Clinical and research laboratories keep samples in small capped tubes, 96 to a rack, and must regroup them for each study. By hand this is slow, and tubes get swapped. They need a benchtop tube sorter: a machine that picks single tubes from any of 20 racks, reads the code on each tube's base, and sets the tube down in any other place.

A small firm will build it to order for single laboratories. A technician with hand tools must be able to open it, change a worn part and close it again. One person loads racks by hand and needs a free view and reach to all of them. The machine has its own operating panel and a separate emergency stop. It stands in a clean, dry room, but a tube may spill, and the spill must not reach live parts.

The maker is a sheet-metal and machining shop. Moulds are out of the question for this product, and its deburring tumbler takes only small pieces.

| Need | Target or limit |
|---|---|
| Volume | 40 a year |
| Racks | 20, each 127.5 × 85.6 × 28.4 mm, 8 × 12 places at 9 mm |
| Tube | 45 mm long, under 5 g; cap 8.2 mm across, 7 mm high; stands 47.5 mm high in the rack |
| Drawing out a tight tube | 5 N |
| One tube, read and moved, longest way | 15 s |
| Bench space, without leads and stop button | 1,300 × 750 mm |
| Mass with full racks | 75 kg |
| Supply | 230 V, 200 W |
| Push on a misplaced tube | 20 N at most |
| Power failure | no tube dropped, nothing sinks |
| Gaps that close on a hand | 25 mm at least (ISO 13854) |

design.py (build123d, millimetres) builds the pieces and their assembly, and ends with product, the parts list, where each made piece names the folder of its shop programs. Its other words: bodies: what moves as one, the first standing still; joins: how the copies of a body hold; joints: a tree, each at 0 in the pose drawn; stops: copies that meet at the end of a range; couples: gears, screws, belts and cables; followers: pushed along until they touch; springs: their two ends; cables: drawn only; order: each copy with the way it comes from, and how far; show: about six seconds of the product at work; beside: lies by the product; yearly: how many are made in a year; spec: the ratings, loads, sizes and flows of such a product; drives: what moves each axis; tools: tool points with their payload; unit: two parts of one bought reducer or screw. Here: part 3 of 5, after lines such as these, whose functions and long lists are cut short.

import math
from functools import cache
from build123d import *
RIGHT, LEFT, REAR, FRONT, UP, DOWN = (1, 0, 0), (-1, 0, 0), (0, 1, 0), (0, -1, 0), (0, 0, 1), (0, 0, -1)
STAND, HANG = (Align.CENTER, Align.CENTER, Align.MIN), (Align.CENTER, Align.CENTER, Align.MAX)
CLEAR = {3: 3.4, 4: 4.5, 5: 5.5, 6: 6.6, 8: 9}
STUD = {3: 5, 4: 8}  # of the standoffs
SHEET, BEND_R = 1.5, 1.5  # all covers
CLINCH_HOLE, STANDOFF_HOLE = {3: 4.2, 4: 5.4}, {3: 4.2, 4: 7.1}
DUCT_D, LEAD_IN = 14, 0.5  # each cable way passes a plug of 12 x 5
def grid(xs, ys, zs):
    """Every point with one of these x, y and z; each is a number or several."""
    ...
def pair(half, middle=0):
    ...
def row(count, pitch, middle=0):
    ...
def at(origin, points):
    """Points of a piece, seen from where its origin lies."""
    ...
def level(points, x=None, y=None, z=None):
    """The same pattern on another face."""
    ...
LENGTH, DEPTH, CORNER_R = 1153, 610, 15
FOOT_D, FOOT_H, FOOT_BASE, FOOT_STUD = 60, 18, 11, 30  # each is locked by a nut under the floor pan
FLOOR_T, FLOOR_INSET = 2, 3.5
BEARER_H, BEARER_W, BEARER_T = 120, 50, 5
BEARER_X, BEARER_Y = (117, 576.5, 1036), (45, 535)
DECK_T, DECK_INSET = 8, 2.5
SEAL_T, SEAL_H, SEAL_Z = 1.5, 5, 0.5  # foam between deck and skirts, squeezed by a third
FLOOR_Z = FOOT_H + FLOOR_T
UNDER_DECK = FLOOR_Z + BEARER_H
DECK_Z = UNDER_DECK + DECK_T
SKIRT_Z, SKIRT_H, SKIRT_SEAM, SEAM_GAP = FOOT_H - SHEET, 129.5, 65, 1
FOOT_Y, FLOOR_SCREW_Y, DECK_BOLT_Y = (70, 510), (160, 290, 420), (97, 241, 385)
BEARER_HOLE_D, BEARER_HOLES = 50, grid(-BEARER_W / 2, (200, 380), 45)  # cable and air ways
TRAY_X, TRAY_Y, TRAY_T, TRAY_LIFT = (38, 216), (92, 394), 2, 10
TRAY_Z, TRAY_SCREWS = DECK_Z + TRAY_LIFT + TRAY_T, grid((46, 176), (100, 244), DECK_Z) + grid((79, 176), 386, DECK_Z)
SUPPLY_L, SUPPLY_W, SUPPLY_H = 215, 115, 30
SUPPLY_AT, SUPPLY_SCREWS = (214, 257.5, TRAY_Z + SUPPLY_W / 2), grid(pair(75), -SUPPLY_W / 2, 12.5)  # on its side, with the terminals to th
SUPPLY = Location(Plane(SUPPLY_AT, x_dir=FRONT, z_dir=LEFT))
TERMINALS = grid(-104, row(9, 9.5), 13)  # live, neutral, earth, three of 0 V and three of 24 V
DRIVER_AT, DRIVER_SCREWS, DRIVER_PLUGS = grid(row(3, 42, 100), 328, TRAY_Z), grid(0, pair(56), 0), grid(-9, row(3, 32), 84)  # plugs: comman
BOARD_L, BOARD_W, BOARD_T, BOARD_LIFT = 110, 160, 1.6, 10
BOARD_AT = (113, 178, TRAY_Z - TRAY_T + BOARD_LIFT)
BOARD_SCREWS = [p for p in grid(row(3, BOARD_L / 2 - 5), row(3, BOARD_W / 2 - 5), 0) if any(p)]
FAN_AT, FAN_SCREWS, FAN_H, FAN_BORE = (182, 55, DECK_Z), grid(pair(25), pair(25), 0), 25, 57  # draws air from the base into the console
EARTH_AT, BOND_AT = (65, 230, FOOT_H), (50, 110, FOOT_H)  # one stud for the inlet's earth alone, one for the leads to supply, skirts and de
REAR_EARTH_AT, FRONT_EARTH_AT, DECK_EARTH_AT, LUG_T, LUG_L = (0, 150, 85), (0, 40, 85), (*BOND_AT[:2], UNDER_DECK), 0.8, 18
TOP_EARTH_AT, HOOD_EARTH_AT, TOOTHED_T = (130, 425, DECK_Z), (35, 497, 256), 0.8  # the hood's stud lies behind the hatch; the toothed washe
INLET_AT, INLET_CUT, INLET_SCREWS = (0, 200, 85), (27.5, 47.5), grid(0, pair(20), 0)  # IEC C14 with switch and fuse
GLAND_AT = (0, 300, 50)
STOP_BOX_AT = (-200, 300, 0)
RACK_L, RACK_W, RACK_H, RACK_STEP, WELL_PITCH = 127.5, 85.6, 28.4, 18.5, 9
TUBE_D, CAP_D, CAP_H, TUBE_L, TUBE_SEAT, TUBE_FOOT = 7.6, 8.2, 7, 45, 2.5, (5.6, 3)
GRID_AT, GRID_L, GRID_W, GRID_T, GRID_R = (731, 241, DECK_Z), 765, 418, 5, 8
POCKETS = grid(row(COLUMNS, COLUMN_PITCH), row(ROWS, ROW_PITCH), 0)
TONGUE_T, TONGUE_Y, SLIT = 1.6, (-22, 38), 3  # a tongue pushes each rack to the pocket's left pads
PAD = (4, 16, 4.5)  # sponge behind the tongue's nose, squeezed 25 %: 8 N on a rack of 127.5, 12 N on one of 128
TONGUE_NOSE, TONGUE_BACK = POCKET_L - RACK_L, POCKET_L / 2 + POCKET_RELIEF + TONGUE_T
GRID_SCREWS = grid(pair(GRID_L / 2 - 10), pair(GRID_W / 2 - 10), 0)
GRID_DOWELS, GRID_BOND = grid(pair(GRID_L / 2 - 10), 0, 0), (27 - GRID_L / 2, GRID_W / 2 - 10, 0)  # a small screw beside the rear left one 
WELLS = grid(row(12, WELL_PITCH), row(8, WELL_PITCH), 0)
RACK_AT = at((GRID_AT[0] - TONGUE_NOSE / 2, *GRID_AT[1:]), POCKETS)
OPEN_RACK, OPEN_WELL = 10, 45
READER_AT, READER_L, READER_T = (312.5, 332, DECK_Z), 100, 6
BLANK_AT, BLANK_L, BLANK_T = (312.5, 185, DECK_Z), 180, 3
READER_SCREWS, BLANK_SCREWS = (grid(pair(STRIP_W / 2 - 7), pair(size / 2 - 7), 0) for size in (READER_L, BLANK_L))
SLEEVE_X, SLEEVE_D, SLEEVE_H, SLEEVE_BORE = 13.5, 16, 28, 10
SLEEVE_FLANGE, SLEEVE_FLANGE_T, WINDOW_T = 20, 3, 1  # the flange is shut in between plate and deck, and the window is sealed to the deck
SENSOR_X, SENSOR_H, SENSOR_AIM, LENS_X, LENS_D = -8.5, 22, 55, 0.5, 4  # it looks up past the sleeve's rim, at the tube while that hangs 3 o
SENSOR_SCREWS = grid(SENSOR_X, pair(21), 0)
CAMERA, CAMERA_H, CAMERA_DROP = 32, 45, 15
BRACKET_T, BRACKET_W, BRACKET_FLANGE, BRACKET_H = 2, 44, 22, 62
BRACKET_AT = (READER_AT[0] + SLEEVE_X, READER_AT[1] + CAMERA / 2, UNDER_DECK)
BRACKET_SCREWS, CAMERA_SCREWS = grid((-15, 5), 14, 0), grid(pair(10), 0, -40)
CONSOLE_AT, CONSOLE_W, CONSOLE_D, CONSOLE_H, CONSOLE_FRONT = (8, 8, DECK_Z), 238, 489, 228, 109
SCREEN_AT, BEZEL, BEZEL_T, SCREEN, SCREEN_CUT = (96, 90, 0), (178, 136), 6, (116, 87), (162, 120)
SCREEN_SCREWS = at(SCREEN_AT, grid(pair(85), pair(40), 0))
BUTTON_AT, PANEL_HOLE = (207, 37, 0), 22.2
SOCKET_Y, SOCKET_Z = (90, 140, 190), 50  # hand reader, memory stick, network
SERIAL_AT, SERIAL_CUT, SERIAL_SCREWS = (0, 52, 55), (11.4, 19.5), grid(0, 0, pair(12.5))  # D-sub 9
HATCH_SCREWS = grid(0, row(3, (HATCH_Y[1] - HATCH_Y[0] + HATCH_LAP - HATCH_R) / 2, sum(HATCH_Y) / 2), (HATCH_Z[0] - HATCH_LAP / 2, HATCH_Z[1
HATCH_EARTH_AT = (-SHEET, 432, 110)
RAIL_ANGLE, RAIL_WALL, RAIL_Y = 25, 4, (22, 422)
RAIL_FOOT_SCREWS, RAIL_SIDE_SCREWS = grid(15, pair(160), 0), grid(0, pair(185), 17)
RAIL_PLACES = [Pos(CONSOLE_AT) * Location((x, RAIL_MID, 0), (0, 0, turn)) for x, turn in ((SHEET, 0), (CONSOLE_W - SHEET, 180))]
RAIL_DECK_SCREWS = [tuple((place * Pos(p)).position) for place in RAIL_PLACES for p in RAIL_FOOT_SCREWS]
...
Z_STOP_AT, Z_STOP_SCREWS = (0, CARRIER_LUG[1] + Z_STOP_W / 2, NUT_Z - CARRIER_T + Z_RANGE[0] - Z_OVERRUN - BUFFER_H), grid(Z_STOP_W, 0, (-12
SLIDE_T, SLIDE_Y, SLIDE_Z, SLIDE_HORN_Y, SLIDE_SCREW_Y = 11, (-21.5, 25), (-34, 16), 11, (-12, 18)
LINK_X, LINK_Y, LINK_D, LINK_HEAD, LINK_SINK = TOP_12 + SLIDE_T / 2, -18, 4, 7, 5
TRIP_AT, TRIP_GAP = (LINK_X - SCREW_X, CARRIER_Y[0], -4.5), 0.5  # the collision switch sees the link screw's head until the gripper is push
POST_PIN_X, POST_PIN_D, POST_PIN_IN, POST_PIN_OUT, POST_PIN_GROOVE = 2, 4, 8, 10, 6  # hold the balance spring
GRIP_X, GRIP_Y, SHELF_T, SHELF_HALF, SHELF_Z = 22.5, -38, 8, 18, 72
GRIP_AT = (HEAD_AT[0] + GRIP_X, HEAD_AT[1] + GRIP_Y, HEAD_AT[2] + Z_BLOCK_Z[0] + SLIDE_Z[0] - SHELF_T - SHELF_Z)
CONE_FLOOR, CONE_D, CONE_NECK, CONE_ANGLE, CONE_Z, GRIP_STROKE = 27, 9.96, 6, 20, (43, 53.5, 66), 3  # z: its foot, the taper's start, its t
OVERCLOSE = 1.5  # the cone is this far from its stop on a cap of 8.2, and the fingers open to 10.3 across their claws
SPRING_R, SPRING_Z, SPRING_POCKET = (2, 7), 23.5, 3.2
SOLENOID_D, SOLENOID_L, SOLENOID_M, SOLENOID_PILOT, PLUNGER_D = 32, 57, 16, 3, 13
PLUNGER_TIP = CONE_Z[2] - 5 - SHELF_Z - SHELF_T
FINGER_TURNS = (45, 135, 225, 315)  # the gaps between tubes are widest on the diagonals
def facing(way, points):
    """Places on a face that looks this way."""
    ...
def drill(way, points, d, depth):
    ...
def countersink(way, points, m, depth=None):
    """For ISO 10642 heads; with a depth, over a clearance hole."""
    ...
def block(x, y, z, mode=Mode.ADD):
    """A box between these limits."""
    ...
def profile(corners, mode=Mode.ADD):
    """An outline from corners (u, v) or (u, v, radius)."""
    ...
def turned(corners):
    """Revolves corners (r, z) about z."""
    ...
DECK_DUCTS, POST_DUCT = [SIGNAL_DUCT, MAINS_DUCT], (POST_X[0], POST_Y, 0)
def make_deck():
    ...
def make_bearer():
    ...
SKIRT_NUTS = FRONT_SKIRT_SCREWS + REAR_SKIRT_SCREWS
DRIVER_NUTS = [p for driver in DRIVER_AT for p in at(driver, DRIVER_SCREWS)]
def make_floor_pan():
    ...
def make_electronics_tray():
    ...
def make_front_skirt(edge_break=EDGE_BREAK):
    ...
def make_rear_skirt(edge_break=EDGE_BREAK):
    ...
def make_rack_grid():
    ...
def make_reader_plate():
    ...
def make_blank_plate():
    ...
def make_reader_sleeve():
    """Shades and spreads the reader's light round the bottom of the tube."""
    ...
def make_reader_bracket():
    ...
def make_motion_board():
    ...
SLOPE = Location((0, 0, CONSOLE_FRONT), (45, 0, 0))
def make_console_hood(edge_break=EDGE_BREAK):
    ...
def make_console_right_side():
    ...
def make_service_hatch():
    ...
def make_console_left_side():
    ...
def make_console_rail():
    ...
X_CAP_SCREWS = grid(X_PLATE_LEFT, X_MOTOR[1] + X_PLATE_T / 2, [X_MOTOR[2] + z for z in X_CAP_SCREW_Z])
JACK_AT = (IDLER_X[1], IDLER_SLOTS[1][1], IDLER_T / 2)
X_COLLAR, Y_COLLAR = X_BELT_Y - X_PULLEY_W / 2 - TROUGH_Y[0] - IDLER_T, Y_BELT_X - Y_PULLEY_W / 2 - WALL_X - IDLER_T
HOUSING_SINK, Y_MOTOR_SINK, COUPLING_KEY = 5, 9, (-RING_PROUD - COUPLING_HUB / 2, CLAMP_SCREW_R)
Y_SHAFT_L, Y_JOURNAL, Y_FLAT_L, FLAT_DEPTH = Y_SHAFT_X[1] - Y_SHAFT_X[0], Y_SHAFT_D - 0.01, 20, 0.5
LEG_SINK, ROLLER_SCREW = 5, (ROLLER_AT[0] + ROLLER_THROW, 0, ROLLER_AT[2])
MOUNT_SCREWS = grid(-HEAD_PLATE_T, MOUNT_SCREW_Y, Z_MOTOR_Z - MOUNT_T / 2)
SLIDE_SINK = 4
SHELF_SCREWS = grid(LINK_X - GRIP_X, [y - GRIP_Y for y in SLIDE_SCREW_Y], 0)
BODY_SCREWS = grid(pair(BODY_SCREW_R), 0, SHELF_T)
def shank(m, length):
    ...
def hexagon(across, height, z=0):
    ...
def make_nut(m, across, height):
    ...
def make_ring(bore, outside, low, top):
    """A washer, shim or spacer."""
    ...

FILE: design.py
def make_toothed_washer():  # DIN 6798 A, drawn pressed flat
    with BuildPart() as washer:
        turned([(2.15, 0), (4, 0), (4, TOOTHED_T), (2.15, TOOTHED_T)])
        with PolarLocations(4, 11):
            Box(2, 0.5, TOOTHED_T, align=STAND, mode=Mode.SUBTRACT)
    return washer.part


def make_clinch_nut(m):
    body, high = {3: (3.15, 1.5), 4: (3.95, 2)}[m]
    with BuildPart() as nut:
        turned([(m / 2, -0.9), (CLINCH_HOLE[m] / 2, -0.9), (CLINCH_HOLE[m] / 2, 0), (body, 0), (body, high), (m / 2, high)])
    return nut.part


def make_pin(d, length, edge=None):
    with BuildPart() as pin:
        Cylinder(d / 2, length, align=STAND)
        chamfer(pin.edges().filter_by(GeomType.CIRCLE), edge or d / 10)
    return pin.part


def make_standoff(m, length):  # male and female
    with BuildPart() as standoff:
        hexagon({3: 5.5, 4: 7}[m], length)
        Cylinder(m / 2, STUD[m], align=HANG)
        drill(UP, [(0, 0, length)], m, min(8, length - 3))
    return standoff.part


def make_pillar(m, length):  # female at both ends
    with BuildPart() as pillar:
        hexagon({3: 5.5}[m], length)
        drill(DOWN, [(0, 0, 0)], m, 8)
        drill(UP, [(0, 0, length)], m, 8)
    return pillar.part


def make_clip():  # DIN 6799 4
    with BuildPart() as clip:
        turned([(CLIP_GROOVE / 2, 0), (4.5, 0), (4.5, 0.7), (CLIP_GROOVE / 2, 0.7)])
        block((0, 5), pair(1.67), (0, 1), Mode.SUBTRACT)
    return clip.part


def make_foot():
    base, top = FOOT_BASE - FOOT_H, FOOT_BASE - FOOT_H + FOOT_STUD
    with BuildPart() as foot:
        turned([(0, -FOOT_H), (FOOT_D / 2, -FOOT_H, 3), (FOOT_D / 2, base, 2), (4, base), (4, top - 1), (3, top), (0, top)])
    return foot.part


def make_deck_seal():
    with BuildPart() as seal:
        with BuildSketch():
            with Locations((LENGTH / 2, DEPTH / 2)):
                for inset, mode in ((DECK_INSET - SEAL_T, Mode.ADD), (DECK_INSET, Mode.SUBTRACT)):
                    RectangleRounded(LENGTH - 2 * inset, DEPTH - 2 * inset, CORNER_R - inset, mode=mode)
        extrude(amount=SEAL_H)
    return seal.part


def make_grommet(hole, wall):
    bore, groove, rim = hole / 2 - 1.5, hole / 2, hole / 2 + min(hole / 10, 1.5)
    with BuildPart() as grommet:
        turned([(bore, 1.5), (rim, 1.5, 0.5), (rim, 0), (groove, 0), (groove, -wall), (rim, -wall), (rim, -wall - 1.5, 0.5), (bore, -wall - 1.5)])
    return grommet.part


def make_cable_bush(length):
    bore, outside = DUCT_D / 2, BUSH_D / 2 - 0.05
    with BuildPart() as bush:
        turned([(bore, -BUSH_FLANGE_T), (BUSH_FLANGE / 2, -BUSH_FLANGE_T), (BUSH_FLANGE / 2, 0), (outside, 0), (outside, length), (bore, length)])
    return bush.part


def make_chain_end():
    with BuildPart() as end:
        block(pair(CHAIN_END_L / 2), pair(CHAIN_W / 2), (0, CHAIN_H))
        block(pair(CHAIN_END_L / 2), pair(CHAIN_W / 2 - CHAIN_WALL), (CHAIN_WALL, CHAIN_H), Mode.SUBTRACT)
        drill(FRONT, [(CHAIN_END_L / 2 - 4, -CHAIN_W / 2, CHAIN_H / 2)], 4, CHAIN_W)  # for the first link's pins
        drill(DOWN, CHAIN_SCREWS, CLEAR[3], CHAIN_WALL)
    return end.part


def make_rack_pad():
    with BuildPart() as pad:
        Box(*PAD, align=(Align.MAX, Align.CENTER, Align.MIN))
    return pad.part


def make_buffer():
    with BuildPart() as buffer:
        turned([(0, BUFFER_H), (BUFFER_D / 2, BUFFER_H, 1), (BUFFER_D / 2, 0), (1.5, 0), *shank(3, 5)])
    return buffer.part


# ---------------------------------------------------------------- bought: guides and drives


def rail_section(size, play):
    w, h, n = size[0] / 2 + play, size[1], size[2] / 2 + play
    half = [(w, -play), (w, h * 0.45), (n, h * 0.58), (n, h * 0.68), (w, h * 0.8), (w, h * 0.95 + play), (w - h * 0.05, h + play)]
    return half + [(-u, v) for u, v in half[::-1]]


def make_rail(size, length, holes):
    with BuildPart() as rail:
        with BuildSketch(Plane.YZ):
            profile(rail_section(size, 0))
        extrude(amount=length / 2, both=True)
        drill(UP, grid(row(holes, size[3]), 0, size[1]), 3.5, size[1])
        drill(UP, grid(row(holes, size[3]), 0, size[1]), 6, RAIL_SINK)
    return rail.part


def make_guide_block(size):
    top, gap, width, length, steel, along, across, deep = size[4:]
    with BuildPart() as guide:
        block(pair(steel / 2), pair(width / 2), (gap, top))
        block(pair(length / 2), pair(0.485 * width), (gap, top - 0.6))  # end caps and wipers
        with BuildSketch(Plane.YZ):
            profile(rail_section(size, 0.15))
        extrude(amount=length / 2, both=True, mode=Mode.SUBTRACT)
        drill(UP, grid(pair(along / 2), pair(across / 2), top), 3, deep)
    return guide.part


# side, length, bolt square, hole, its depth, pilot, its height, front cap, rear cap, shaft, its length
X_STEPPER = (56.4, 56, 47.14, 5.1, 5, 38.1, 1.6, 5, 14, 8, 21)  # NEMA 23
Y_STEPPER = (42.3, 48, 31, 3, 4.5, 22, 2, 8, 9, 5, 24)  # NEMA 17
Z_STEPPER = (42.3, 40, 31, 3, 4.5, 22, 2, 8, 9, SCREW_D, SCREW_L)
ENCODER, ENCODER_H = 38, 16


def motor_slice(motor, low, top, relieved):
    with BuildSketch(Plane.XY.offset(low)) as outline:
        Rectangle(motor[0], motor[0])
        chamfer(outline.vertices(), 4.5)
        if relieved:  # room for the screws' heads
            with GridLocations(motor[2] + 6, motor[2] + 6, 2, 2):
                RectangleRounded(15.6, 15.6, 4.8, mode=Mode.SUBTRACT)
    extrude(outline.sketch, amount=top - low)


def make_motor_caps(motor):
    side, length, square, hole, deep, pilot, proud, front, rear, shaft, _ = motor
    with BuildPart() as caps:
        motor_slice(motor, -front, 0, False)
        motor_slice(motor, -length, rear - length, motor is X_STEPPER)
        Cylinder(pilot / 2, proud, align=STAND)
        drill(UP, [(0, 0, proud)], shaft + 0.1, proud + front - 1)
        drill(UP, grid(pair(square / 2), pair(square / 2), 0), hole, deep)
        block(pair(6), (-side / 2, 5 - side / 2), (2 - length, 7 - length), Mode.SUBTRACT)  # keyed socket
    return caps.part


def make_motor_stator(motor):
    with BuildPart() as stator:
        motor_slice(motor, motor[8] - motor[1], -motor[7], motor is X_STEPPER)
    return stator.part


def make_motor_shaft(motor):
    front, d, length = motor[7], motor[9], motor[10]
    with BuildPart() as shaft:
        turned([(0, 1.2 - front), (d / 2, 1.2 - front), (d / 2, length - 0.5), (d / 2 - 0.5, length), (0, length)])
        if motor is not Z_STEPPER:
            block(pair(d), (d / 2 - FLAT_DEPTH, d), (length - 16, length), Mode.SUBTRACT)
    return shaft.part


def make_encoder(motor):
    back = -motor[1]
    with BuildPart() as encoder:
        with BuildSketch(Plane.XY.offset(back)):
            RectangleRounded(ENCODER, ENCODER, 8)
        extrude(amount=-ENCODER_H)
        block(pair(6), (-ENCODER / 2, 5 - ENCODER / 2), (back - 11, back - 6), Mode.SUBTRACT)  # keyed socket
    return encoder.part


def make_lead_nut():
    with BuildPart() as nut:
        turned([(SCREW_D / 2, -CARRIER_T), (NUT_BARREL / 2, -CARRIER_T), (NUT_BARREL / 2, 0), (NUT_FLANGE / 2, 0), (NUT_FLANGE / 2, NUT_FLANGE_T), (NUT_BARREL / 2, NUT_FLANGE_T), (NUT_BARREL / 2, 5), (SCREW_D / 2, 5)])
        drill(DOWN, NUT_SCREWS, 3, NUT_FLANGE_T)
    return nut.part


def toothed(teeth, width, low):
    """An HTD 3M rim between two flanges."""
    r = teeth * BELT_PITCH / (2 * math.pi) - BELT_LAND
    with BuildSketch(Plane.XY.offset(low)) as rim:
        Circle(r)
        with PolarLocations(r, teeth, 180 / teeth):
            RectangleRounded(2.56, 2, 0.88, mode=Mode.SUBTRACT)
    extrude(rim.sketch, amount=width)
    with Locations((0, 0, low), (0, 0, low + width - FLANGE_T)):
        Cylinder(round(r + 2.2), FLANGE_T, align=STAND)


def make_pulley(teeth, width, bore, m):
    with BuildPart() as pulley:
        toothed(teeth, width, HUB_L)
        Cylinder(bore / 2 + HUB_WALL, HUB_L, align=STAND)
        drill(DOWN, [(0, 0, 0)], bore, HUB_L + width)
        for way in (LEFT, FRONT):
            drill(way, [(0, 0, HUB_L / 2)], m, bore / 2 + HUB_WALL)
    return pulley.part


def make_idler(teeth, width):
    with BuildPart() as idler:
        toothed(teeth, width, 0)
        drill(DOWN, [(0, 0, 0)], 9.5, width)
        drill(DOWN, [(0, 0, 0)], 10.99, 5)  # press fits
        drill(UP, [(0, 0, width)], 10.99, 5)
    return idler.part

def make_belt(teeth, centres, width):
    """An HTD 3M belt round a pulley at the origin and an equal one along x."""
    r = teeth * BELT_PITCH / (2 * math.pi)
    half_loop = centres + math.pi * r

    def point(s, h):
        turn, side, s = max(s % half_loop - centres, 0) / r, 1 if s < half_loop else -1, min(s % half_loop, centres)
        return (centres / 2 + side * (s - centres / 2 + (r + h) * math.sin(turn)), side * (r + h) * math.cos(turn))

    tooth = [(-0.95, 0), (-0.35, BELT_TOOTH), (0.35, BELT_TOOTH), (0.95, 0)]
    inside = [point((k + 0.5) * BELT_PITCH + u, -BELT_LAND - deep) for k in range(round(2 * half_loop / BELT_PITCH)) for u, deep in tooth]
    with BuildSketch() as back:
        with Locations((centres / 2, 0)):
            SlotCenterToCenter(centres, 2 * (r + BELT_BACK))
    section = Face(back.face().outer_wire(), [Wire.make_polygon(inside)]).moved(Pos(0, 0, -width / 2))
    with BuildPart() as belt:
        extrude(section, amount=width, dir=UP, clean=False)
    return belt.part


def make_belt_clamp(length, width, hole):
    """A toothed plate; the belt's land lies on z = 0."""
    with BuildPart() as clamp:
        block(pair(length / 2), pair(width / 2 + 6), (-CLAMP_T, 0))
        with BuildSketch(Plane.XZ):
            with Locations(*grid(row(length // BELT_PITCH + 1, BELT_PITCH), 0, 0)):
                RectangleRounded(2.1, 2.6, 0.88)
        extrude(amount=width / 2 + 0.3, both=True, mode=Mode.SUBTRACT)
        drill(UP, grid(pair(length / 2 - CLAMP_EDGE), pair(width / 2 + 3), 0), hole, CLAMP_T)
    return clamp.part


def track(r, low, top, play=0):
    near, far = pair(0.7 - play, (low + top) / 2)
    return [(r + play, top), (r + play, far), (r - 0.3 + play, far), (r - 0.3 + play, near), (r + play, near), (r + play, low)]


def make_inner_ring(bore, low, top):
    with BuildPart() as ring:
        turned([(bore / 2, low), (bore / 2, top), *track(bore / 2 + 0.95, low, top)])
    return ring.part


def make_outer_ring():  # 685
    with BuildPart() as ring:
        turned([(5.5, 0), (5.5, 5), *track(AXLE_D / 2 + 0.95, 0, 5, 0.05)])
    return ring.part


def make_flanged_ring():  # F686
    with BuildPart() as ring:
        turned([(Y_BEARING_D / 2, -4), (Y_BEARING_D / 2, 0), (Y_FLANGE_D / 2, 0), (Y_FLANGE_D / 2, Y_FLANGE_T), *track(Y_SHAFT_D / 2 + 0.95, -4, Y_FLANGE_T, 0.05)])
    return ring.part


def make_coupling():
    r, hub, motor, shaft = COUPLING_D / 2, COUPLING_HUB, Y_STEPPER[9] / 2, Y_SHAFT_D / 2
    folds = [(r - 1.5 * (k % 2 == 0), hub + k * (COUPLING_L - 2 * hub) / 8) for k in range(9)]
    with BuildPart() as coupling:
        turned([(motor, 0), (r, 0), (r, hub), *folds, (r, COUPLING_L - hub), (r, COUPLING_L), (shaft, COUPLING_L), (shaft, COUPLING_L - hub), (5, COUPLING_L - hub), (5, hub), (motor, hub)])
        for end, way in ((0, 1), (COUPLING_L, -1)):  # each hub is slit, and drawn shut by an M2.5 cap screw
            block((0, r), pair(0.3), sorted((end, end + way * (hub - 0.8))), Mode.SUBTRACT)
            block((0, r), (0, r), sorted((end + way * (hub - 1.3), end + way * (hub - 0.8))), Mode.SUBTRACT)
            with Locations(*facing(REAR, [(CLAMP_SCREW_R, 1.3, end + way * hub / 2)])):
                Cylinder(2.4, r, align=STAND, mode=Mode.SUBTRACT)
                Cylinder(2.25, 2.5, align=STAND)
                Cylinder(1.25, 3, align=HANG)
            drill(REAR, [(CLAMP_SCREW_R, 3.8, end + way * hub / 2)], 2, 1.3)
    return coupling.part


def make_roller_hub():
    across, height = ROLLER_HEXAGON
    with BuildPart() as hub:
        turned([(0, 0), (5.5, 0), (5.5, 2), (4.5, 2), (4.5, ROLLER_HUB - height), (0, ROLLER_HUB - height)])
        hexagon(across, height, ROLLER_HUB - height)
        drill(DOWN, [(ROLLER_THROW, 0, 0)], 5, ROLLER_HUB)
    return hub.part


def make_roller_tyre():
    side = ROLLER_HUB - ROLLER_HEXAGON[1] - ROLLER_W - 0.5
    with BuildPart() as tyre:
        turned([(4.55, side), (ROLLER_D / 2, side, 1.5), (ROLLER_D / 2, side + ROLLER_W, 1.5), (4.55, side + ROLLER_W)])
    return tyre.part


def make_solenoid():
    nose, bore, roof = SHELF_T + SOLENOID_PILOT, PLUNGER_D / 2 + 0.05, SOLENOID_L - 3
    with BuildPart() as solenoid:
        turned([(1.55, -nose), (SOLENOID_M / 2, -nose), (SOLENOID_M / 2, 0), (SOLENOID_D / 2, 0), (SOLENOID_D / 2, SOLENOID_L, 1), (0, SOLENOID_L), (0, roof), (bore, roof), (bore, 7), (1.55, 7)])
    return solenoid.part


def make_plunger():
    top = SOLENOID_L - 3 - OVERCLOSE
    with BuildPart() as plunger:
        turned([(0, PLUNGER_TIP), (1.5, PLUNGER_TIP), (1.5, 7 + GRIP_STROKE), (PLUNGER_D / 2, 7 + GRIP_STROKE), (PLUNGER_D / 2, top), (0, top)])
    return plunger.part


# ---------------------------------------------------------------- bought: electrics


# A home switch trips 1 beyond the range and 2 before the buffer; the axis then takes its zero from the encoder's next index pulse.
HOME_REACH, COLLISION_REACH = STOP_WALL, LINK_Y - LINK_HEAD / 2 - TRIP_GAP - CARRIER_Y[0]  # how far they are screwed in


def make_switch(reach):
    with BuildPart() as switch:
        hexagon(8, 2.5)
        turned([(0, -reach), (2.5, -reach), (2.5, 16), (0, 16)])
    return switch.part


def make_tube_sensor():
    aim, ridge = math.radians(SENSOR_AIM), -3
    with BuildPart() as sensor:
        block(pair(6), pair(25), (0, 3))
        with BuildSketch(Plane.XZ):
            profile([(-6, 3), (6, 3), (6, SENSOR_H - (6 - ridge) / math.tan(aim)), (ridge, SENSOR_H), (-6, SENSOR_H, 2)])
        extrude(amount=14, both=True)
        drill((math.cos(aim), 0, math.sin(aim)), [(LENS_X, 0, SENSOR_H - (LENS_X - ridge) / math.tan(aim))], LENS_D, 1)
        drill(DOWN, level(SENSOR_SCREWS, x=0), CLEAR[3], 3)
    return sensor.part


def make_code_reader():
    with BuildPart() as reader:
        block(pair(CAMERA / 2), (-CAMERA, 0), (-CAMERA_DROP - CAMERA_H, -CAMERA_DROP))
        with Locations((0, -CAMERA / 2, -CAMERA_DROP)):
            Cylinder(11, 8, align=STAND)  # lens and ring light
        drill(REAR, CAMERA_SCREWS, 3, 6)
    return reader.part


def make_power_supply():
    end, face = SUPPLY_L / 2, TERMINALS[0][0]
    with BuildPart() as supply:
        block((17 - end, end), pair(SUPPLY_W / 2), (0, SUPPLY_H))
        block((-end, 17 - end), pair(SUPPLY_W / 2), (0, 8))
        block((face, 17 - end), pair(44), (8, 20))  # terminals
        block((-end, 17 - end), pair(46), (20, 21.5))  # and their cover
        drill(LEFT, TERMINALS, 4, 5)
        for x in row(12, 14, 8):
            block(pair(2, x), pair(45), (SUPPLY_H - 1, SUPPLY_H), Mode.SUBTRACT)  # vents
        drill(FRONT, SUPPLY_SCREWS, 4, 4.5)
    return supply.part


def make_driver():  # it stands on its edge
    with BuildPart() as driver:
        block(pair(12), pair(61), (0, 3))
        block(pair(17), pair(50), (3, 76))
        for z in row(8, 8, 40):
            block((7, 17), pair(50), pair(2, z), Mode.SUBTRACT)  # cooling fins
        for x, y, z in DRIVER_PLUGS:
            block(pair(6, x), pair(13, y), (76, z))
        drill(DOWN, DRIVER_SCREWS, CLEAR[4], 3)
    return driver.part


def make_fan():
    with BuildPart() as fan:
        with BuildSketch():
            RectangleRounded(60, 60, 4)
            Circle(FAN_BORE / 2, mode=Mode.SUBTRACT)
        extrude(amount=FAN_H)
        Cylinder(15.5, FAN_H, align=STAND)
        with Locations((0, 0, FAN_H - 1)), PolarLocations(22, 3):
            Box(15, 3, 2)  # struts
        with Locations((0, 0, FAN_H / 2 - 1)), PolarLocations(21, 7):
            Box(12.5, 16, 1.2, rotation=(55, 0, 0))  # blades
        drill(DOWN, FAN_SCREWS, 4.3, FAN_H)
    return fan.part


def make_mains_inlet():
    with BuildPart() as inlet:
        with BuildSketch():
            RectangleRounded(31, 51.5, 2)
            SlotOverall(50, 10)
        extrude(amount=3)
        block(pair(INLET_CUT[0] / 2 - 0.2), pair(INLET_CUT[1] / 2 - 0.2), (-30, 0))
        block(pair(12.2), pair(8.2, -13.5), (-14, 3), Mode.SUBTRACT)  # IEC 60320 C14
        for x, y in ((-7, -15.5), (7, -15.5), (0, -11.5)):
            block(pair(1, x), pair(2, y), (-14, -1))
        block(pair(9), pair(6, 14), (3, 7))  # rocker
        countersink(UP, grid([y for _, y, _ in INLET_SCREWS], 0, 3), 3, 3)
    return inlet.part


def make_gland(m, across, thread, height, bore):
    """A cable gland or a fitting for the hose."""
    with BuildPart() as gland:
        hexagon(across, 5)
        turned([(0, -thread), (m / 2, -thread), (m / 2, 0), (across / 2 - 0.5, 0), (across / 2 - 0.5, height - 12), (across / 2 + 0.5, height - 11), (across / 2 + 0.5, height, 1.5), (0, height)])
        drill(UP, [(0, 0, height)], bore, height - 5)
        drill(DOWN, [(0, 0, -thread)], min(bore, m - 5), thread + 5)
    return gland.part


def make_junction():
    with BuildPart() as junction:
        block((0, 34), pair(10), pair(5))
        block((0, 3), pair(10), (5, 12))
        drill(UP, at((HEAD_FITTING[0], 0, 5), HOSE_CORES), 6, 3)  # keyed sockets
        drill(LEFT, JUNCTION_SCREWS, CLEAR[3], 3)
    return junction.part


def make_earth_lug():
    with BuildPart() as lug:
        Cylinder(4, LUG_T, align=STAND)
        block((0, 12), pair(2), (0, LUG_T))
        with Locations(*facing(RIGHT, [(LUG_L, 0, 2.5)])):
            Cylinder(2.5, 9, align=HANG)
        drill(DOWN, [(0, 0, 0)], 4.3, LUG_T)
    return lug.part


def make_touchscreen():
    with BuildPart() as screen:
        with BuildSketch():
            RectangleRounded(*BEZEL, 3)
        extrude(amount=BEZEL_T)
        chamfer(screen.edges().group_by(Axis.Z)[-1], 2.5)
        with BuildSketch(Plane.XY.offset(BEZEL_T)):  # the front film lies within a rim
            RectangleRounded(BEZEL[0] - 8, BEZEL[1] - 8, 2.5)
        extrude(amount=-0.4, mode=Mode.SUBTRACT)
        Box(SCREEN_CUT[0] - 1, SCREEN_CUT[1] - 1, 32, align=HANG)
        with Locations((0, 0, BEZEL_T)):
            Box(*SCREEN, 2, align=HANG, mode=Mode.SUBTRACT)
        drill(DOWN, at([-v for v in SCREEN_AT], SCREEN_SCREWS), 3, 5)
    return screen.part


def make_display():
    with BuildPart() as display:
        with Locations((0, 0, BEZEL_T - 2)):
            Box(*SCREEN, 1, align=STAND)
    return display.part


def make_push_button():
    with BuildPart() as button:
        turned([(0, -30), (9, -30), (9, -16), (11, -16), (11, 0), (12.5, 0), (12.5, 1), (11, 2.2), (8.8, 2.2), (8.8, 1.2), (8.4, 1.2), (8.4, 2.5), (0, 2.5)])
    return button.part


def make_socket(width, height):
    with BuildPart() as port:
        turned([(0, -25), (11, -25), (11, 0), (14, 0), (14, 3, 1), (0, 3)])
        block(pair(width / 2), pair(height / 2), (-10, 3), Mode.SUBTRACT)
    return port.part


def make_serial_socket():
    """Its origin lies on the panel's outer face."""
    with BuildPart() as port:
        block((SHEET, SHEET + 1), pair(6.25), pair(15.5))
        with BuildSketch(Plane.YZ.offset(-4.5)):  # D-sub 9
            profile([(-4.2, -8.5, 2), (4.2, -7, 2), (4.2, 7, 2), (-4.2, 8.5, 2)])
        extrude(amount=16)
        with Locations(*facing(RIGHT, level(SERIAL_SCREWS, x=SHEET))):
            Cylinder(2.75, 5, align=STAND)
        drill(LEFT, level(SERIAL_SCREWS, x=SHEET), 3, 5)
    return port.part


def make_stop_box():
    with BuildPart() as box:
        with BuildSketch():
            RectangleRounded(68, 68, 6)
        extrude(amount=53)
        chamfer(box.edges().group_by(Axis.Z)[-1], 2)
        with Locations(*facing(RIGHT, [(34, 0, 16)])):
            Cylinder(9, 14, align=STAND)  # gland
    return box.part


def make_stop_head():
    with BuildPart() as head:
        turned([(0, 53), (14.75, 53), (14.75, 64), (11, 64), (11, 73), (20, 78), (20, 92, 8), (0, 92)])
    return head.part


# The hand reader in its stand: y, height of the middle, width, height
READER_HEAD = [(-100, 140, 54, 26), (-88, 141, 64, 36), (-66, 149, 60, 40), (-46, 163, 48, 38), (-28, 171, 40, 34)]
READER_GRIP = [READER_HEAD[-1], (0, 175, 37, 32), (35, 174, 36, 32), (66, 170, 35, 30), (78, 168, 22, 18)]
STAND_STEM = [(20, 24, 36, 48), (50, 17, 26, 34), (85, -2, 24, 30), (112, -24, 22, 28), (130, -46, 30, 32), (150, -54, 30, 30)]  # z, y, width, depth
STAND_KNUCKLE = (0, -32, 119)


def reader_body(rows):
    sections = []
    for y, z, width, height in rows:
        with BuildSketch(Plane((0, y, z), x_dir=RIGHT, z_dir=FRONT), mode=Mode.PRIVATE) as section:
            RectangleRounded(width, height, 0.4 * height)
        sections.append(section.sketch)
    loft(sections)


@cache
def make_hand_reader_head():
    with BuildPart() as head:
        reader_body(READER_HEAD)
        y, z, width, height = READER_HEAD[0]
        with BuildSketch(Plane((0, y, z), x_dir=RIGHT, z_dir=FRONT)):  # window
            RectangleRounded(width - 8, height - 8, 6)
        extrude(amount=-3, mode=Mode.SUBTRACT)
    return head.part


def make_hand_reader_grip():
    with BuildPart() as grip:
        reader_body(READER_GRIP)
        with BuildSketch(Plane.YZ):  # trigger
            profile([(-24, 165), (-22, 148, 3), (-8, 153, 10), (6, 155, 3), (8, 165)])
        extrude(amount=7, both=True)
    return grip.part


def make_reader_stand():
    with BuildPart() as stand:
        for z, y, width, depth in STAND_STEM:
            with BuildSketch(Plane((0, y, z))):
                Ellipse(width / 2, depth / 2)
        loft()
        for x, y in ((-52, -48), (52, -48), (0, 78)):  # three arched feet
            for share, z, r in ((1, 0, 19), (0.7, 17, 18), (0.05, 34, 12)):
                with BuildSketch(Plane((x * share, 22 + (y - 22) * share, z))):
                    Circle(r)
            loft()
        with Locations(*facing(RIGHT, [STAND_KNUCKLE])):  # the cradle tilts on a knuckle
            Cylinder(13, 40)
        for way in (LEFT, RIGHT):
            drill(way, at(STAND_KNUCKLE, [(20 * way[0], 0, 0)]), 16, 2)
        add(make_hand_reader_head(), mode=Mode.SUBTRACT)
    return stand.part


# ---------------------------------------------------------------- the work: racks and tubes


def make_rack():
    with BuildPart() as rack:
        with BuildSketch():
            RectangleRounded(RACK_L, RACK_W, 3.2)
        extrude(amount=RACK_STEP)
        with BuildSketch():
            RectangleRounded(RACK_L - 4, RACK_W - 4, 3)
        extrude(amount=RACK_H)
        drill(UP, level(WELLS, z=RACK_H), TUBE_D + 0.2, RACK_H - TUBE_SEAT)
    return rack.part


@cache
def make_tube():
    with BuildPart() as tube:
        turned([(0, 0), (TUBE_FOOT[0] / 2, 0), (TUBE_D / 2, TUBE_FOOT[1]), (TUBE_D / 2, TUBE_L - CAP_H), (CAP_D / 2, TUBE_L - CAP_H), (CAP_D / 2, TUBE_L), (0, TUBE_L)])
    return tube.part


def make_tubes(wells):
    with BuildPart() as tubes:
        with Locations(*level(wells, z=TUBE_SEAT)):
            add(make_tube())
    return tubes.part


# ---------------------------------------------------------------- where everything lies

BEAM, ARM, HEAD, GRIP, CONSOLE = Pos(BEAM_AT), Pos(ARM_AT), Pos(HEAD_AT), Pos(GRIP_AT), Pos(CONSOLE_AT)
X_SHAFT = BEAM * Location(Plane(X_MOTOR, x_dir=LEFT, z_dir=REAR))
X_PULLEY = X_SHAFT * Pos(0, 0, X_HUB_GAP)
X_LOOP = BEAM * Location(Plane((X_MOTOR[0], X_BELT_Y, X_MOTOR[2]), x_dir=RIGHT, z_dir=REAR))
X_TENSIONER = BEAM * Location(Plane(X_IDLER, x_dir=RIGHT, z_dir=REAR))
Y_SHAFT = ARM * Location(Plane(Y_DRIVE, x_dir=REAR, z_dir=RIGHT))
Y_MOTOR = Y_SHAFT * Pos(0, 0, -HOUSING_L)
Y_PULLEY = Y_SHAFT * Pos(0, 0, WALL_X + RING_PROUD - ARM_LEFT)
Y_BEARINGS = [Y_SHAFT * Rot(180, 0, 0), Y_SHAFT * Pos(0, 0, WALL_X - ARM_LEFT)]
Y_LOOP = ARM * Location(Plane((Y_BELT_X, *Y_DRIVE[1:]), x_dir=FRONT, z_dir=RIGHT))
Y_TENSIONER = ARM * Location(Plane(Y_IDLER, x_dir=FRONT, z_dir=RIGHT))
X_IDLE, Y_IDLE = X_TENSIONER * Pos(0, 0, IDLER_T + X_COLLAR), Y_TENSIONER * Pos(0, 0, IDLER_T + Y_COLLAR)
IDLER_BEARINGS = [idler * Pos(0, 0, z) for idler, width in ((X_IDLE, X_PULLEY_W), (Y_IDLE, Y_PULLEY_W)) for z in (0, width - 5)]
IDLER_ENDS = [X_IDLE * Pos(0, 0, X_PULLEY_W), Y_IDLE * Pos(0, 0, Y_PULLEY_W)]
Y_HOUSING, Y_CARRIAGE, X_CARRIAGE, SADDLE = ARM * Pos(Y_DRIVE), Pos(Y_CARRIAGE_AT), Pos(X_CARRIAGE_AT), Pos(SADDLE_AT)
ROLLER = ARM * Location(Plane(ROLLER_AT, x_dir=RIGHT, z_dir=REAR))
Z_MOUNT, NUT_CARRIER = HEAD * Pos(SCREW_X, 0, Z_MOTOR_Z), HEAD * Pos(SCREW_X, 0, NUT_Z)
Z_MOTOR = Z_MOUNT * Rot(0, 180, 0)
SLIDE, SHELF, SOLENOID = HEAD * Pos(TOP_12, 0, Z_BLOCK_Z[0]), GRIP * Pos(0, 0, SHELF_Z), GRIP * Pos(0, 0, SHELF_Z + SHELF_T)
FINGERS = [GRIP * Rot(0, 0, turn) for turn in FINGER_TURNS]
STOPS = [BEAM * s for s in X_STOPS] + [ARM * s for s in Y_STOPS] + [HEAD * Z_STOP]
HOMES = [STOPS[0], STOPS[5], STOPS[6]]
SPRING_POSTS = [Z_MOUNT * facing(FRONT, [(POST_PIN_X, MOUNT_Y[0], -MOUNT_T / 2)])[0], NUT_CARRIER * facing(FRONT, [(POST_PIN_X, CARRIER_Y[0], -CARRIER_T / 2)])[0]]
BALANCE = NUT_CARRIER * Pos(POST_PIN_X, CARRIER_Y[0] - POST_PIN_GROOVE, (POST_PIN_D - CARRIER_T) / 2)
LINK = HEAD * Pos(LINK_X, LINK_Y, NUT_Z - LINK_SINK)
FINGER_SPRINGS = [f * facing(RIGHT, [(SPRING_R[0], 0, SPRING_Z)])[0] for f in FINGERS]
JUNCTION, Z_STOP_BLOCK, WIRE_GUIDE = HEAD * Pos(JUNCTION_AT), HEAD * Pos(Z_STOP_AT), X_CARRIAGE * Pos(GUIDE_AT)
EARTHS = [Location(EARTH_AT, (0, 0, -90)), Pos(BOND_AT), *[Location(Plane(p, x_dir=DOWN, z_dir=way)) for p, way in ((REAR_EARTH_AT, RIGHT), (FRONT_EARTH_AT, RIGHT), (HOOD_EARTH_AT, FRONT))],
          CONSOLE * Location(Plane(HATCH_EARTH_AT, x_dir=FRONT, z_dir=RIGHT))]
# Each earth joint: its face, which the coat leaves bare, the turn of each lug, its nut or screw, and its body. One toothed washer bites into the face, and another locks the nut or screw.
BONDS = {
    "inlet earth": (EARTHS[0] * Pos(0, 0, FLOOR_T), [0], "Nut M4", "base"),
    "floor earth": (EARTHS[1] * Pos(0, 0, FLOOR_T), [0, 90, 180, 270], "Nut M4", "base"),
    "rear earth": (EARTHS[2] * Pos(0, 0, SHEET), [0], "Nut M4", "base"),
    "front earth": (EARTHS[3] * Pos(0, 0, SHEET), [0], "Nut M4", "base"),
    "hood earth": (EARTHS[4] * Pos(0, 0, SHEET), [90, 0], "Nut M4", "base"),
    "hatch earth": (EARTHS[5] * Pos(0, 0, SHEET), [0], "Nut M4", "base"),
    "deck earth": (Location(DECK_EARTH_AT, (180, 0, 0)), [0], "Button screw M4x8", "base"),
    "top earth": (Pos(TOP_EARTH_AT), [90, 180], "Button screw M4x10", "base"),
    "saddle earth": (SADDLE * Pos(SADDLE_EARTH), [180], "Button screw M4x8", "arm"),
}
LUGS = {(what, k): face * Location((0, 0, TOOTHED_T + k * LUG_T), (0, 0, turn)) for what, (face, turns, _, _) in BONDS.items() for k, turn in enumerate(turns)}
BUSH = SADDLE * Pos(ARM_DUCT) * Pos(0, 0, SADDLE_T - 0.1)
CHAIN_ENDS = [BEAM * Pos(CHAIN_FIXED), X_CARRIAGE * Pos(CHAIN_MOVING)]
PADS = [Pos(GRID_AT) * Pos(p) for p in at((TONGUE_BACK + SLIT, TONGUE_Y[0] + PAD[1] / 2, 0), POCKETS)]
READER = Pos(READER_AT) * Pos(SLEEVE_X, 0, 0)
HOSE_BOX = BEAM * Pos(BOX_X, BEAM_W / 2, 0)
FITTINGS = [HOSE_BOX * Pos(0, BOX_FITTING_Y, BOX_Z[1]), HEAD * Pos(HEAD_FITTING)]
PANEL = CONSOLE * SLOPE
PANEL_PARTS = [PANEL * Pos(BUTTON_AT)] + [CONSOLE * Location(Plane(p, x_dir=FRONT, z_dir=LEFT)) for p in grid(0, SOCKET_Y, SOCKET_Z)]
SERIAL = CONSOLE * Pos(SERIAL_AT)
INLET, GLAND = (Location(Plane(p, x_dir=FRONT, z_dir=LEFT)) for p in (INLET_AT, GLAND_AT))
BEHIND = Pos(0, 0, -SHEET) * Rot(180, 0, 0)  # a nut on the back of a cover
X_CLAMP = X_CARRIAGE * Pos(X_CLAMP_X, X_BELT_Y, -X_BOSS_DROP - BELT_BACK - BELT_LAND)
Y_CLAMP = Y_CARRIAGE * Location(Plane((Y_CLAMP_X, 0, LEDGE_TOP + BELT_BACK + BELT_LAND), x_dir=REAR, z_dir=DOWN))
X_RAILS = [BEAM * Pos(X_MID, y, CORE_H) for y in pair(X_RAIL_Y)]
Y_RAIL = ARM * Location(Plane((WALL_X, Y_MID, Y_RAIL_Z), x_dir=REAR, z_dir=RIGHT))
Z_RAIL = HEAD * Location(Plane((0, 0, Z_RAIL_MID), x_dir=UP, z_dir=RIGHT))
HERE = Location()


def on(place, way, points, lift=0):
    """Fasteners that come from this way, lift above the points."""
    return [place * p * Pos(0, 0, lift) for p in facing(way, points)]


# What it fastens: piece, body, places. Threads on the moving links, the set screws and the opening cone take medium threadlocker.
FIXINGS = {
    "skirt nuts": ("Clinch nut M4", "base", on(HERE, UP, level(SKIRT_NUTS, z=FLOOR_Z))),
    "driver nuts": ("Clinch nut M4", "base", on(HERE, DOWN, DRIVER_NUTS, TRAY_T)),
    "inlet nuts": ("Clinch nut M3", "base", on(Pos(INLET_AT), RIGHT, INLET_SCREWS, SHEET)),
    "hatch nuts": ("Clinch nut M3", "base", on(CONSOLE, RIGHT, HATCH_SCREWS, SHEET)),
    "floor": ("Button screw M5x8", "base", on(HERE, DOWN, grid(BEARER_X, FLOOR_SCREW_Y, FOOT_H))),
    "supply": ("Button screw M4x6", "base", on(SUPPLY, FRONT, SUPPLY_SCREWS, TRAY_T)),
    "tray standoffs": ("Standoff M4x10", "base", on(HERE, UP, TRAY_SCREWS)),
    "tray": ("Button screw M4x8", "base", on(HERE, UP, TRAY_SCREWS, TRAY_LIFT + TRAY_T)),
    "feet": ("Nut M8", "base", on(HERE, DOWN, grid(BEARER_X, FOOT_Y, FOOT_H))),
    "drivers": ("Button screw M4x8", "base", [p for driver in DRIVER_AT for p in on(Pos(driver), UP, DRIVER_SCREWS, 3)]),
    "fan": ("Cap screw M4x30", "base", on(Pos(FAN_AT), UP, FAN_SCREWS, FAN_H)),
    "board": ("Button screw M3x6", "base", on(Pos(BOARD_AT), UP, BOARD_SCREWS, BOARD_T)),
    **{f"{what} washers": ("Toothed washer M4", body, [face, face * Pos(0, 0, TOOTHED_T + len(turns) * LUG_T)]) for what, (face, turns, _, body) in BONDS.items()},
    **{what: (piece, body, [face * Pos(0, 0, 2 * TOOTHED_T + len(turns) * LUG_T)]) for what, (face, turns, piece, body) in BONDS.items()},
    "post foot dowels": ("Dowel 4x12", "base", [p for x in POST_X for p in on(Pos(x, POST_Y, DECK_Z), DOWN, POST_FOOT_DOWELS, -8)]),
    "post head dowels": ("Dowel 4x12", "base", on(BEAM, UP, CORE_DOWELS, -8)),
    "post feet": ("Cap screw M5x20", "base", [p for x in POST_X for p in on(Pos(x, POST_Y, UNDER_DECK), DOWN, POST_SCREWS)]),
    "camera": ("Button screw M3x6", "base", on(Pos(BRACKET_AT), REAR, CAMERA_SCREWS, BRACKET_T)),
    "bracket": ("Button screw M4x8", "base", on(Pos(BRACKET_AT), DOWN, BRACKET_SCREWS, BRACKET_T)),
    "deck": ("Sunk screw M5x14", "base", on(HERE, UP, grid(BEARER_X, DECK_BOLT_Y, DECK_Z))),
    "skirts": ("Hex screw M4x6", "base", on(HERE, DOWN, level(SKIRT_NUTS, z=SKIRT_Z))),  # a flat spanner reaches them on the bench
    "inlet": ("Sunk screw M3x8", "base", on(Pos(INLET_AT), LEFT, INLET_SCREWS, 3)),
    "grid dowels": ("Dowel 4x12", "base", on(Pos(GRID_AT), UP, GRID_DOWELS, -DECK_T)),
    "grid": ("Button screw M4x12", "base", on(Pos(GRID_AT), UP, GRID_SCREWS, GRID_T)),
    "grid bond": ("Button screw M3x12", "base", on(Pos(GRID_AT), UP, [GRID_BOND], GRID_T)),
    "reader plate": ("Button screw M4x12", "base", on(Pos(READER_AT), UP, READER_SCREWS, READER_T)),
    "blank plate": ("Button screw M4x10", "base", on(Pos(BLANK_AT), UP, BLANK_SCREWS, BLANK_T)),
    "tube sensor": ("Button screw M3x8", "base", on(Pos(READER_AT), UP, SENSOR_SCREWS, READER_T + 3)),
    "console rails": ("Button screw M4x10", "base", on(HERE, UP, RAIL_DECK_SCREWS, RAIL_WALL)),
    "screen": ("Button screw M3x6", "base", on(PANEL, DOWN, SCREEN_SCREWS, SHEET)),
    "serial socket": ("Button screw M3x6", "base", on(SERIAL, LEFT, SERIAL_SCREWS)),
    "console left": ("Button screw M4x6", "base", on(RAIL_PLACES[0], LEFT, RAIL_SIDE_SCREWS, SHEET)),
    "console right": ("Button screw M4x6", "base", on(RAIL_PLACES[1], LEFT, RAIL_SIDE_SCREWS, SHEET)),
    "hatch": ("Button screw M3x6", "base", on(CONSOLE, LEFT, HATCH_SCREWS, SHEET)),
    "post heads": ("Cap screw M5x20", "base", on(BEAM, UP, CORE_POST_SCREWS)),
    "x rails": ("Cap screw M3x12", "base", on(BEAM, UP, X_RAIL_SCREWS, SIZE_15[1] - RAIL_SINK)),
    "x motor": ("Cap screw M4x10", "base", on(BEAM * Pos(X_MOTOR), FRONT, NEMA23_SCREWS, X_STEPPER[7])),

    "x motor plate": ("Cap screw M4x30", "base", on(BEAM, FRONT, X_CROSS_SCREWS, -X_CROSS_SINK)),
    "x idler": ("Cap screw M4x16", "base", on(X_TENSIONER, UP, IDLER_SLOTS, IDLER_T + 0.8)),
    "x idler washers": ("Washer M4", "base", on(X_TENSIONER, UP, IDLER_SLOTS, IDLER_T)),
    "fixed chain end": ("Button screw M3x6", "base", on(CHAIN_ENDS[0], UP, CHAIN_SCREWS, CHAIN_WALL)),
    "lid standoffs": ("Standoff M4x45", "base", on(BEAM, UP, LID_SCREWS)),
    "beam lid": ("Sunk screw M4x12", "base", on(BEAM, UP, level(LID_SCREWS, z=BEAM_H))),
    "x jack": ("Set screw M4x12", "base", on(X_TENSIONER, RIGHT, [JACK_AT])),
    "x stops": ("Cap screw M3x10", "base", [p for stop in STOPS[:4] for p in on(stop, UP, STOP_SCREWS, STOP_WALL)]),
    "beam cover front": ("Button screw M4x8", "base", on(BEAM, FRONT, grid(BEAM_SCREW_X, -BEAM_W / 2, SIDE_SCREW_Z))),
    "beam cover rear": ("Button screw M4x8", "base", on(BEAM, REAR, grid(BEAM_SCREW_X, BEAM_W / 2, SIDE_SCREW_Z))),
    "beam end cap": ("Button screw M4x10", "base", on(BEAM, RIGHT, BEAM_END_SCREWS, BEAM_CAP_T)),
    "beam motor cap": ("Button screw M3x6", "base", on(BEAM, LEFT, X_CAP_SCREWS, SHEET)),
    "box standoffs": ("Standoff M4x50", "base", on(HOSE_BOX, REAR, BOX_SCREWS)),
    "hose box": ("Button screw M4x6", "base", on(HOSE_BOX, REAR, BOX_SCREWS, BOX_D)),
    "x pulley flat": ("Set screw M4x4", "x rotor", on(X_PULLEY, REAR, [(0, X_STEPPER[9] / 2, HUB_L / 2)], HUB_WALL - FLAT_DEPTH)),
    "x pulley side": ("Set screw M4x4", "x rotor", on(X_PULLEY, RIGHT, [(X_STEPPER[9] / 2, 0, HUB_L / 2)], HUB_WALL)),
    "y pulley flat": ("Set screw M3x4", "y rotor", on(Y_PULLEY, REAR, [(0, Y_SHAFT_D / 2, HUB_L / 2)], HUB_WALL - FLAT_DEPTH)),
    "y pulley side": ("Set screw M3x4", "y rotor", on(Y_PULLEY, RIGHT, [(Y_SHAFT_D / 2, 0, HUB_L / 2)], HUB_WALL)),
    "x clamp": ("Cap screw M3x20", "arm", on(X_CARRIAGE, UP, X_CLAMP_SCREWS, -X_CARRIAGE_SINK)),
    "x blocks": ("Cap screw M3x10", "arm", on(X_CARRIAGE, UP, X_BLOCK_SCREWS, -X_CARRIAGE_SINK)),
    "moving chain end": ("Button screw M3x6", "arm", on(CHAIN_ENDS[1], UP, CHAIN_SCREWS, CHAIN_WALL)),
    "lead duct": ("Button screw M3x6", "arm", on(X_CARRIAGE, UP, COVER_SCREWS)),
    "wire guide": ("Button screw M3x8", "arm", on(WIRE_GUIDE, UP, [GUIDE_SCREW], GUIDE_FOOT_T)),
    "saddle dowels": ("Dowel 4x12", "arm", on(SADDLE, UP, SADDLE_DOWELS, -7)),
    "arm dowels": ("Dowel 4x12", "arm", on(SADDLE, UP, ARM_DOWELS)),
    "arm": ("Sunk screw M5x14", "arm", on(SADDLE, DOWN, ARM_SCREWS)),
    "saddle front": ("Sunk screw M4x16", "arm", on(SADDLE, UP, SADDLE_FRONT, SADDLE_T)),
    "saddle washers": ("Washer M4", "arm", on(SADDLE, UP, SADDLE_REAR, SADDLE_T)),
    "saddle rear": ("Cap screw M4x16", "arm", on(SADDLE, UP, SADDLE_REAR, SADDLE_T + 0.8)),
    "y rail": ("Cap screw M3x12", "arm", on(ARM, RIGHT, Y_RAIL_SCREWS, SIZE_15[1] - RAIL_SINK)),
    "y motor": ("Cap screw M3x35", "arm", on(Y_HOUSING, RIGHT, Y_MOTOR_SCREWS, -Y_MOTOR_SINK)),
    "y housing": ("Cap screw M4x40", "arm", on(Y_HOUSING, LEFT, HOUSING_SCREWS, HOUSING_L - HOUSING_SINK)),
    "y idler washers": ("Washer M4", "arm", on(Y_TENSIONER, UP, IDLER_SLOTS, IDLER_T)),
    "y idler": ("Hex screw M4x16", "arm", on(Y_TENSIONER, UP, IDLER_SLOTS, IDLER_T + 0.8)),  # a spanner reaches them from above
    "y jack": ("Set screw M4x12", "arm", on(Y_TENSIONER, RIGHT, [JACK_AT])),
    "y stops": ("Cap screw M3x10", "arm", [p for stop in STOPS[4:6] for p in on(stop, UP, STOP_SCREWS, STOP_WALL)]),
    "arm standoffs": ("Standoff M3x30", "arm", on(ARM, RIGHT, grid(WALL_X, ARM_SCREW_Y, LIP_SCREW_Z))),
    "sill": ("Button screw M3x6", "arm", on(ARM, RIGHT, grid(ARM_RIGHT, ARM_SCREW_Y, SILL_SCREW_Z), SHEET)),
    "lip": ("Button screw M3x8", "arm", on(ARM, RIGHT, grid(ARM_W / 2, ARM_SCREW_Y, LIP_SCREW_Z))),
    "arm top": ("Button screw M3x6", "arm", on(ARM, UP, ARM_TOP_SCREWS, SHEET)),
    "arm end cap": ("Button screw M4x8", "arm", on(ARM, REAR, level(ARM_END_SCREWS, y=ARM_Y[1]), ARM_CAP_T)),
    "motor cover front": ("Button screw M3x6", "arm", on(Y_HOUSING, FRONT, [(MOTOR_COVER_SCREW_X, 0, 0)], MOTOR_COVER / 2)),
    "motor cover rear": ("Button screw M3x6", "arm", on(Y_HOUSING, REAR, [(MOTOR_COVER_SCREW_X, 0, 0)], MOTOR_COVER / 2)),
    "roller": ("Button screw M5x25", "arm", on(ROLLER, UP, [(ROLLER_THROW, 0, ROLLER_HUB)])),
    "leg": ("Cap screw M4x16", "arm", on(ARM, FRONT, level(ARM_END_SCREWS, y=ARM_Y[0]), LEG_T - LEG_SINK)),
    "brace foot": ("Button screw M3x8", "arm", on(ARM, REAR, [BRACE_LEG_SCREW], BRACE_T)),
    "brace head": ("Button screw M3x8", "arm", on(ARM, DOWN, [BRACE_ARM_SCREW], BRACE_T)),
    "nose left": ("Button screw M3x12", "arm", on(ARM, LEFT, [(NOSE_NECK[0], *NOSE_SCREW)])),
    "nose right": ("Button screw M3x12", "arm", on(ARM, RIGHT, [(NOSE_NECK[1], *NOSE_SCREW)])),
    "y blocks": ("Cap screw M3x10", "head", on(Y_CARRIAGE, RIGHT, Y_BLOCK_SCREWS, -4.5)),
    "y clamp": ("Cap screw M3x12", "head", on(Y_CARRIAGE, UP, Y_CLAMP_SCREWS, BELT_BACK + BELT_LAND + CLAMP_T)),
    "tab dowels": ("Dowel 3x10", "head", on(Y_CARRIAGE, RIGHT, TAB_DOWELS, -5)),
    "z rail dowels": ("Dowel 3x10", "head", on(HEAD, RIGHT, Z_RAIL_DOWELS, -HEAD_PLATE_T)),
    "head plate": ("Sunk screw M3x16", "head", on(HEAD, RIGHT, HEAD_TAB_SCREWS)),
    "z rail": ("Cap screw M3x8", "head", on(HEAD, RIGHT, Z_RAIL_SCREWS, SIZE_12[1] - RAIL_SINK)),
    "z stop": ("Cap screw M3x10", "head", on(STOPS[6], UP, STOP_SCREWS, STOP_WALL)),
    "z stop block": ("Cap screw M3x12", "head", on(Z_STOP_BLOCK, RIGHT, Z_STOP_SCREWS, -Z_STOP_SINK)),
    "z motor": ("Cap screw M3x14", "head", on(Z_MOUNT, DOWN, Z_MOTOR_SCREWS, MOUNT_T)),
    "z mount": ("Sunk screw M4x16", "head", on(HEAD, LEFT, MOUNT_SCREWS)),
    "junction": ("Button screw M3x8", "head", on(JUNCTION, RIGHT, JUNCTION_SCREWS, 3)),
    "head standoffs": ("Standoff M3x55", "head", on(HEAD, RIGHT, HEAD_STUDS)),
    "head pillars": ("Pillar M3x55", "head", on(HEAD, RIGHT, HEAD_PILLARS)),
    "pillar screws": ("Button screw M3x12", "head", on(HEAD, LEFT, HEAD_PILLARS, HEAD_PLATE_T)),
    "head cover": ("Button screw M3x6", "head", on(HEAD, RIGHT, HEAD_SCREWS, HEAD_ROOM + SHEET)),
    "lead nut": ("Cap screw M3x14", "z slide", on(NUT_CARRIER, DOWN, NUT_SCREWS, CARRIER_T)),
    "nut carrier": ("Cap screw M3x10", "z slide", on(HEAD * Pos(TOP_12, 0, Z_BLOCK_Z[1]), RIGHT, Z_BLOCK_SCREWS, CARRIER_WALL)),
    "slide": ("Cap screw M3x10", "gripper", on(SLIDE, RIGHT, Z_BLOCK_SCREWS, SLIDE_T - SLIDE_SINK)),
    "shelf": ("Cap screw M3x14", "gripper", on(SHELF, DOWN, SHELF_SCREWS)),
    "gripper body": ("Sunk screw M3x12", "gripper", on(SHELF, UP, BODY_SCREWS)),
}


def places(piece):
    return [p for name, _, where in FIXINGS.values() if name == piece for p in where]


def copies(what):
    """The names of the fasteners of one line above."""
    piece, _, where = FIXINGS[what]
    before = sum(len(w) for name, _, w in list(FIXINGS.values())[:list(FIXINGS).index(what)] if name == piece)
    return [f"{piece}-{before + k + 1}" for k in range(len(where))]


def lugs(what):
    return [f"Earth lug-{n}" for n, (joint, _) in enumerate(LUGS, 1) if joint == what]


def each(piece, where):
    return [place * piece for place in where]


if __name__ == "__main__":
    full_racks = [Pos(p) for k, p in enumerate(RACK_AT) if k != OPEN_RACK]
    assembly = Compound(children=[
        Pos(0, 0, UNDER_DECK) * make_deck(),  # Deck-1
        Pos(0, 0, UNDER_DECK + SEAL_Z) * make_deck_seal(),  # Deck seal-1
        Pos(0, 0, FOOT_H) * make_floor_pan(),  # Floor pan-1
        *each(make_bearer(), [Pos(x, 0, FLOOR_Z) for x in BEARER_X]),  # Bearer
        *each(make_foot(), [Pos(p) for p in grid(BEARER_X, FOOT_Y, FOOT_H)]),  # Foot
        Pos(0, 0, SKIRT_Z) * make_front_skirt(),  # Front skirt-1
        Pos(0, 0, SKIRT_Z) * make_rear_skirt(),  # Rear skirt-1
        Pos(GRID_AT) * make_rack_grid(),  # Rack grid-1
        *each(make_rack_pad(), PADS),  # Rack pad
        Pos(READER_AT) * make_reader_plate(),  # Reader plate-1
        Pos(BLANK_AT) * make_blank_plate(),  # Blank plate-1
        READER * Pos(0, 0, READER_T) * make_reader_sleeve(),  # Reader sleeve-1
        READER * make_pin(SLEEVE_FLANGE, WINDOW_T, 0.1),  # Reader window-1
        Pos(READER_AT) * Pos(SENSOR_X, 0, READER_T) * make_tube_sensor(),  # Tube sensor-1
        Pos(BRACKET_AT) * make_reader_bracket(),  # Reader bracket-1
        Pos(BRACKET_AT) * make_code_reader(),  # Code reader-1
        Pos(0, 0, TRAY_Z - TRAY_T) * make_electronics_tray(),  # Electronics tray-1
        SUPPLY * make_power_supply(),  # Power supply-1
        *each(make_driver(), [Pos(p) for p in DRIVER_AT]),  # Stepper driver
        Pos(BOARD_AT) * make_motion_board(),  # Motion board-1
        *each(make_ring(3, STANDOFF_HOLE[3], 0, BOARD_LIFT), on(Pos(BOARD_AT), UP, BOARD_SCREWS, -BOARD_LIFT)),  # Board standoff
        Pos(FAN_AT) * make_fan(),  # Fan-1
        *each(make_pin(4, 12, 0.1), EARTHS),  # Earth stud
        *each(make_earth_lug(), LUGS.values()),  # Earth lug
        *each(make_grommet(BEARER_HOLE_D, BEARER_T), on(Pos(BEARER_X[0], 0, FLOOR_Z), LEFT, BEARER_HOLES)),  # Bearer grommet
        *each(make_grommet(CONSOLE_DUCT_D, DECK_T), on(HERE, UP, DECK_DUCTS, DECK_Z)),  # Deck grommet
        Pos(POST_DUCT) * Pos(0, 0, DECK_Z) * make_grommet(POST_BORE, DECK_T),  # Post grommet-1
        INLET * make_mains_inlet(),  # Mains inlet-1
        GLAND * make_gland(12, 15, 8, 20, 6.5),  # Cable gland-1
        GLAND * BEHIND * make_nut(12, 17, 5),  # Gland nut-1
        Pos(STOP_BOX_AT) * make_stop_box(),  # Stop box-1
        Pos(STOP_BOX_AT) * make_stop_head(),  # Stop button-1
        CONSOLE * make_console_hood(),  # Console hood-1
        CONSOLE * make_console_left_side(),  # Console left side-1
        CONSOLE * Pos(CONSOLE_W - SHEET, 0, 0) * make_console_right_side(),  # Console right side-1
        CONSOLE * make_service_hatch(),  # Service hatch-1
        *each(make_console_rail(), RAIL_PLACES),  # Console rail
        PANEL * Pos(SCREEN_AT) * make_touchscreen(),  # Touchscreen-1
        PANEL * Pos(SCREEN_AT) * make_display(),  # Display-1
        PANEL_PARTS[0] * make_push_button(),  # Start button-1
        *each(make_socket(12.5, 5), PANEL_PARTS[1:3]),  # USB socket
        PANEL_PARTS[3] * make_socket(11.9, 10),  # Network socket-1
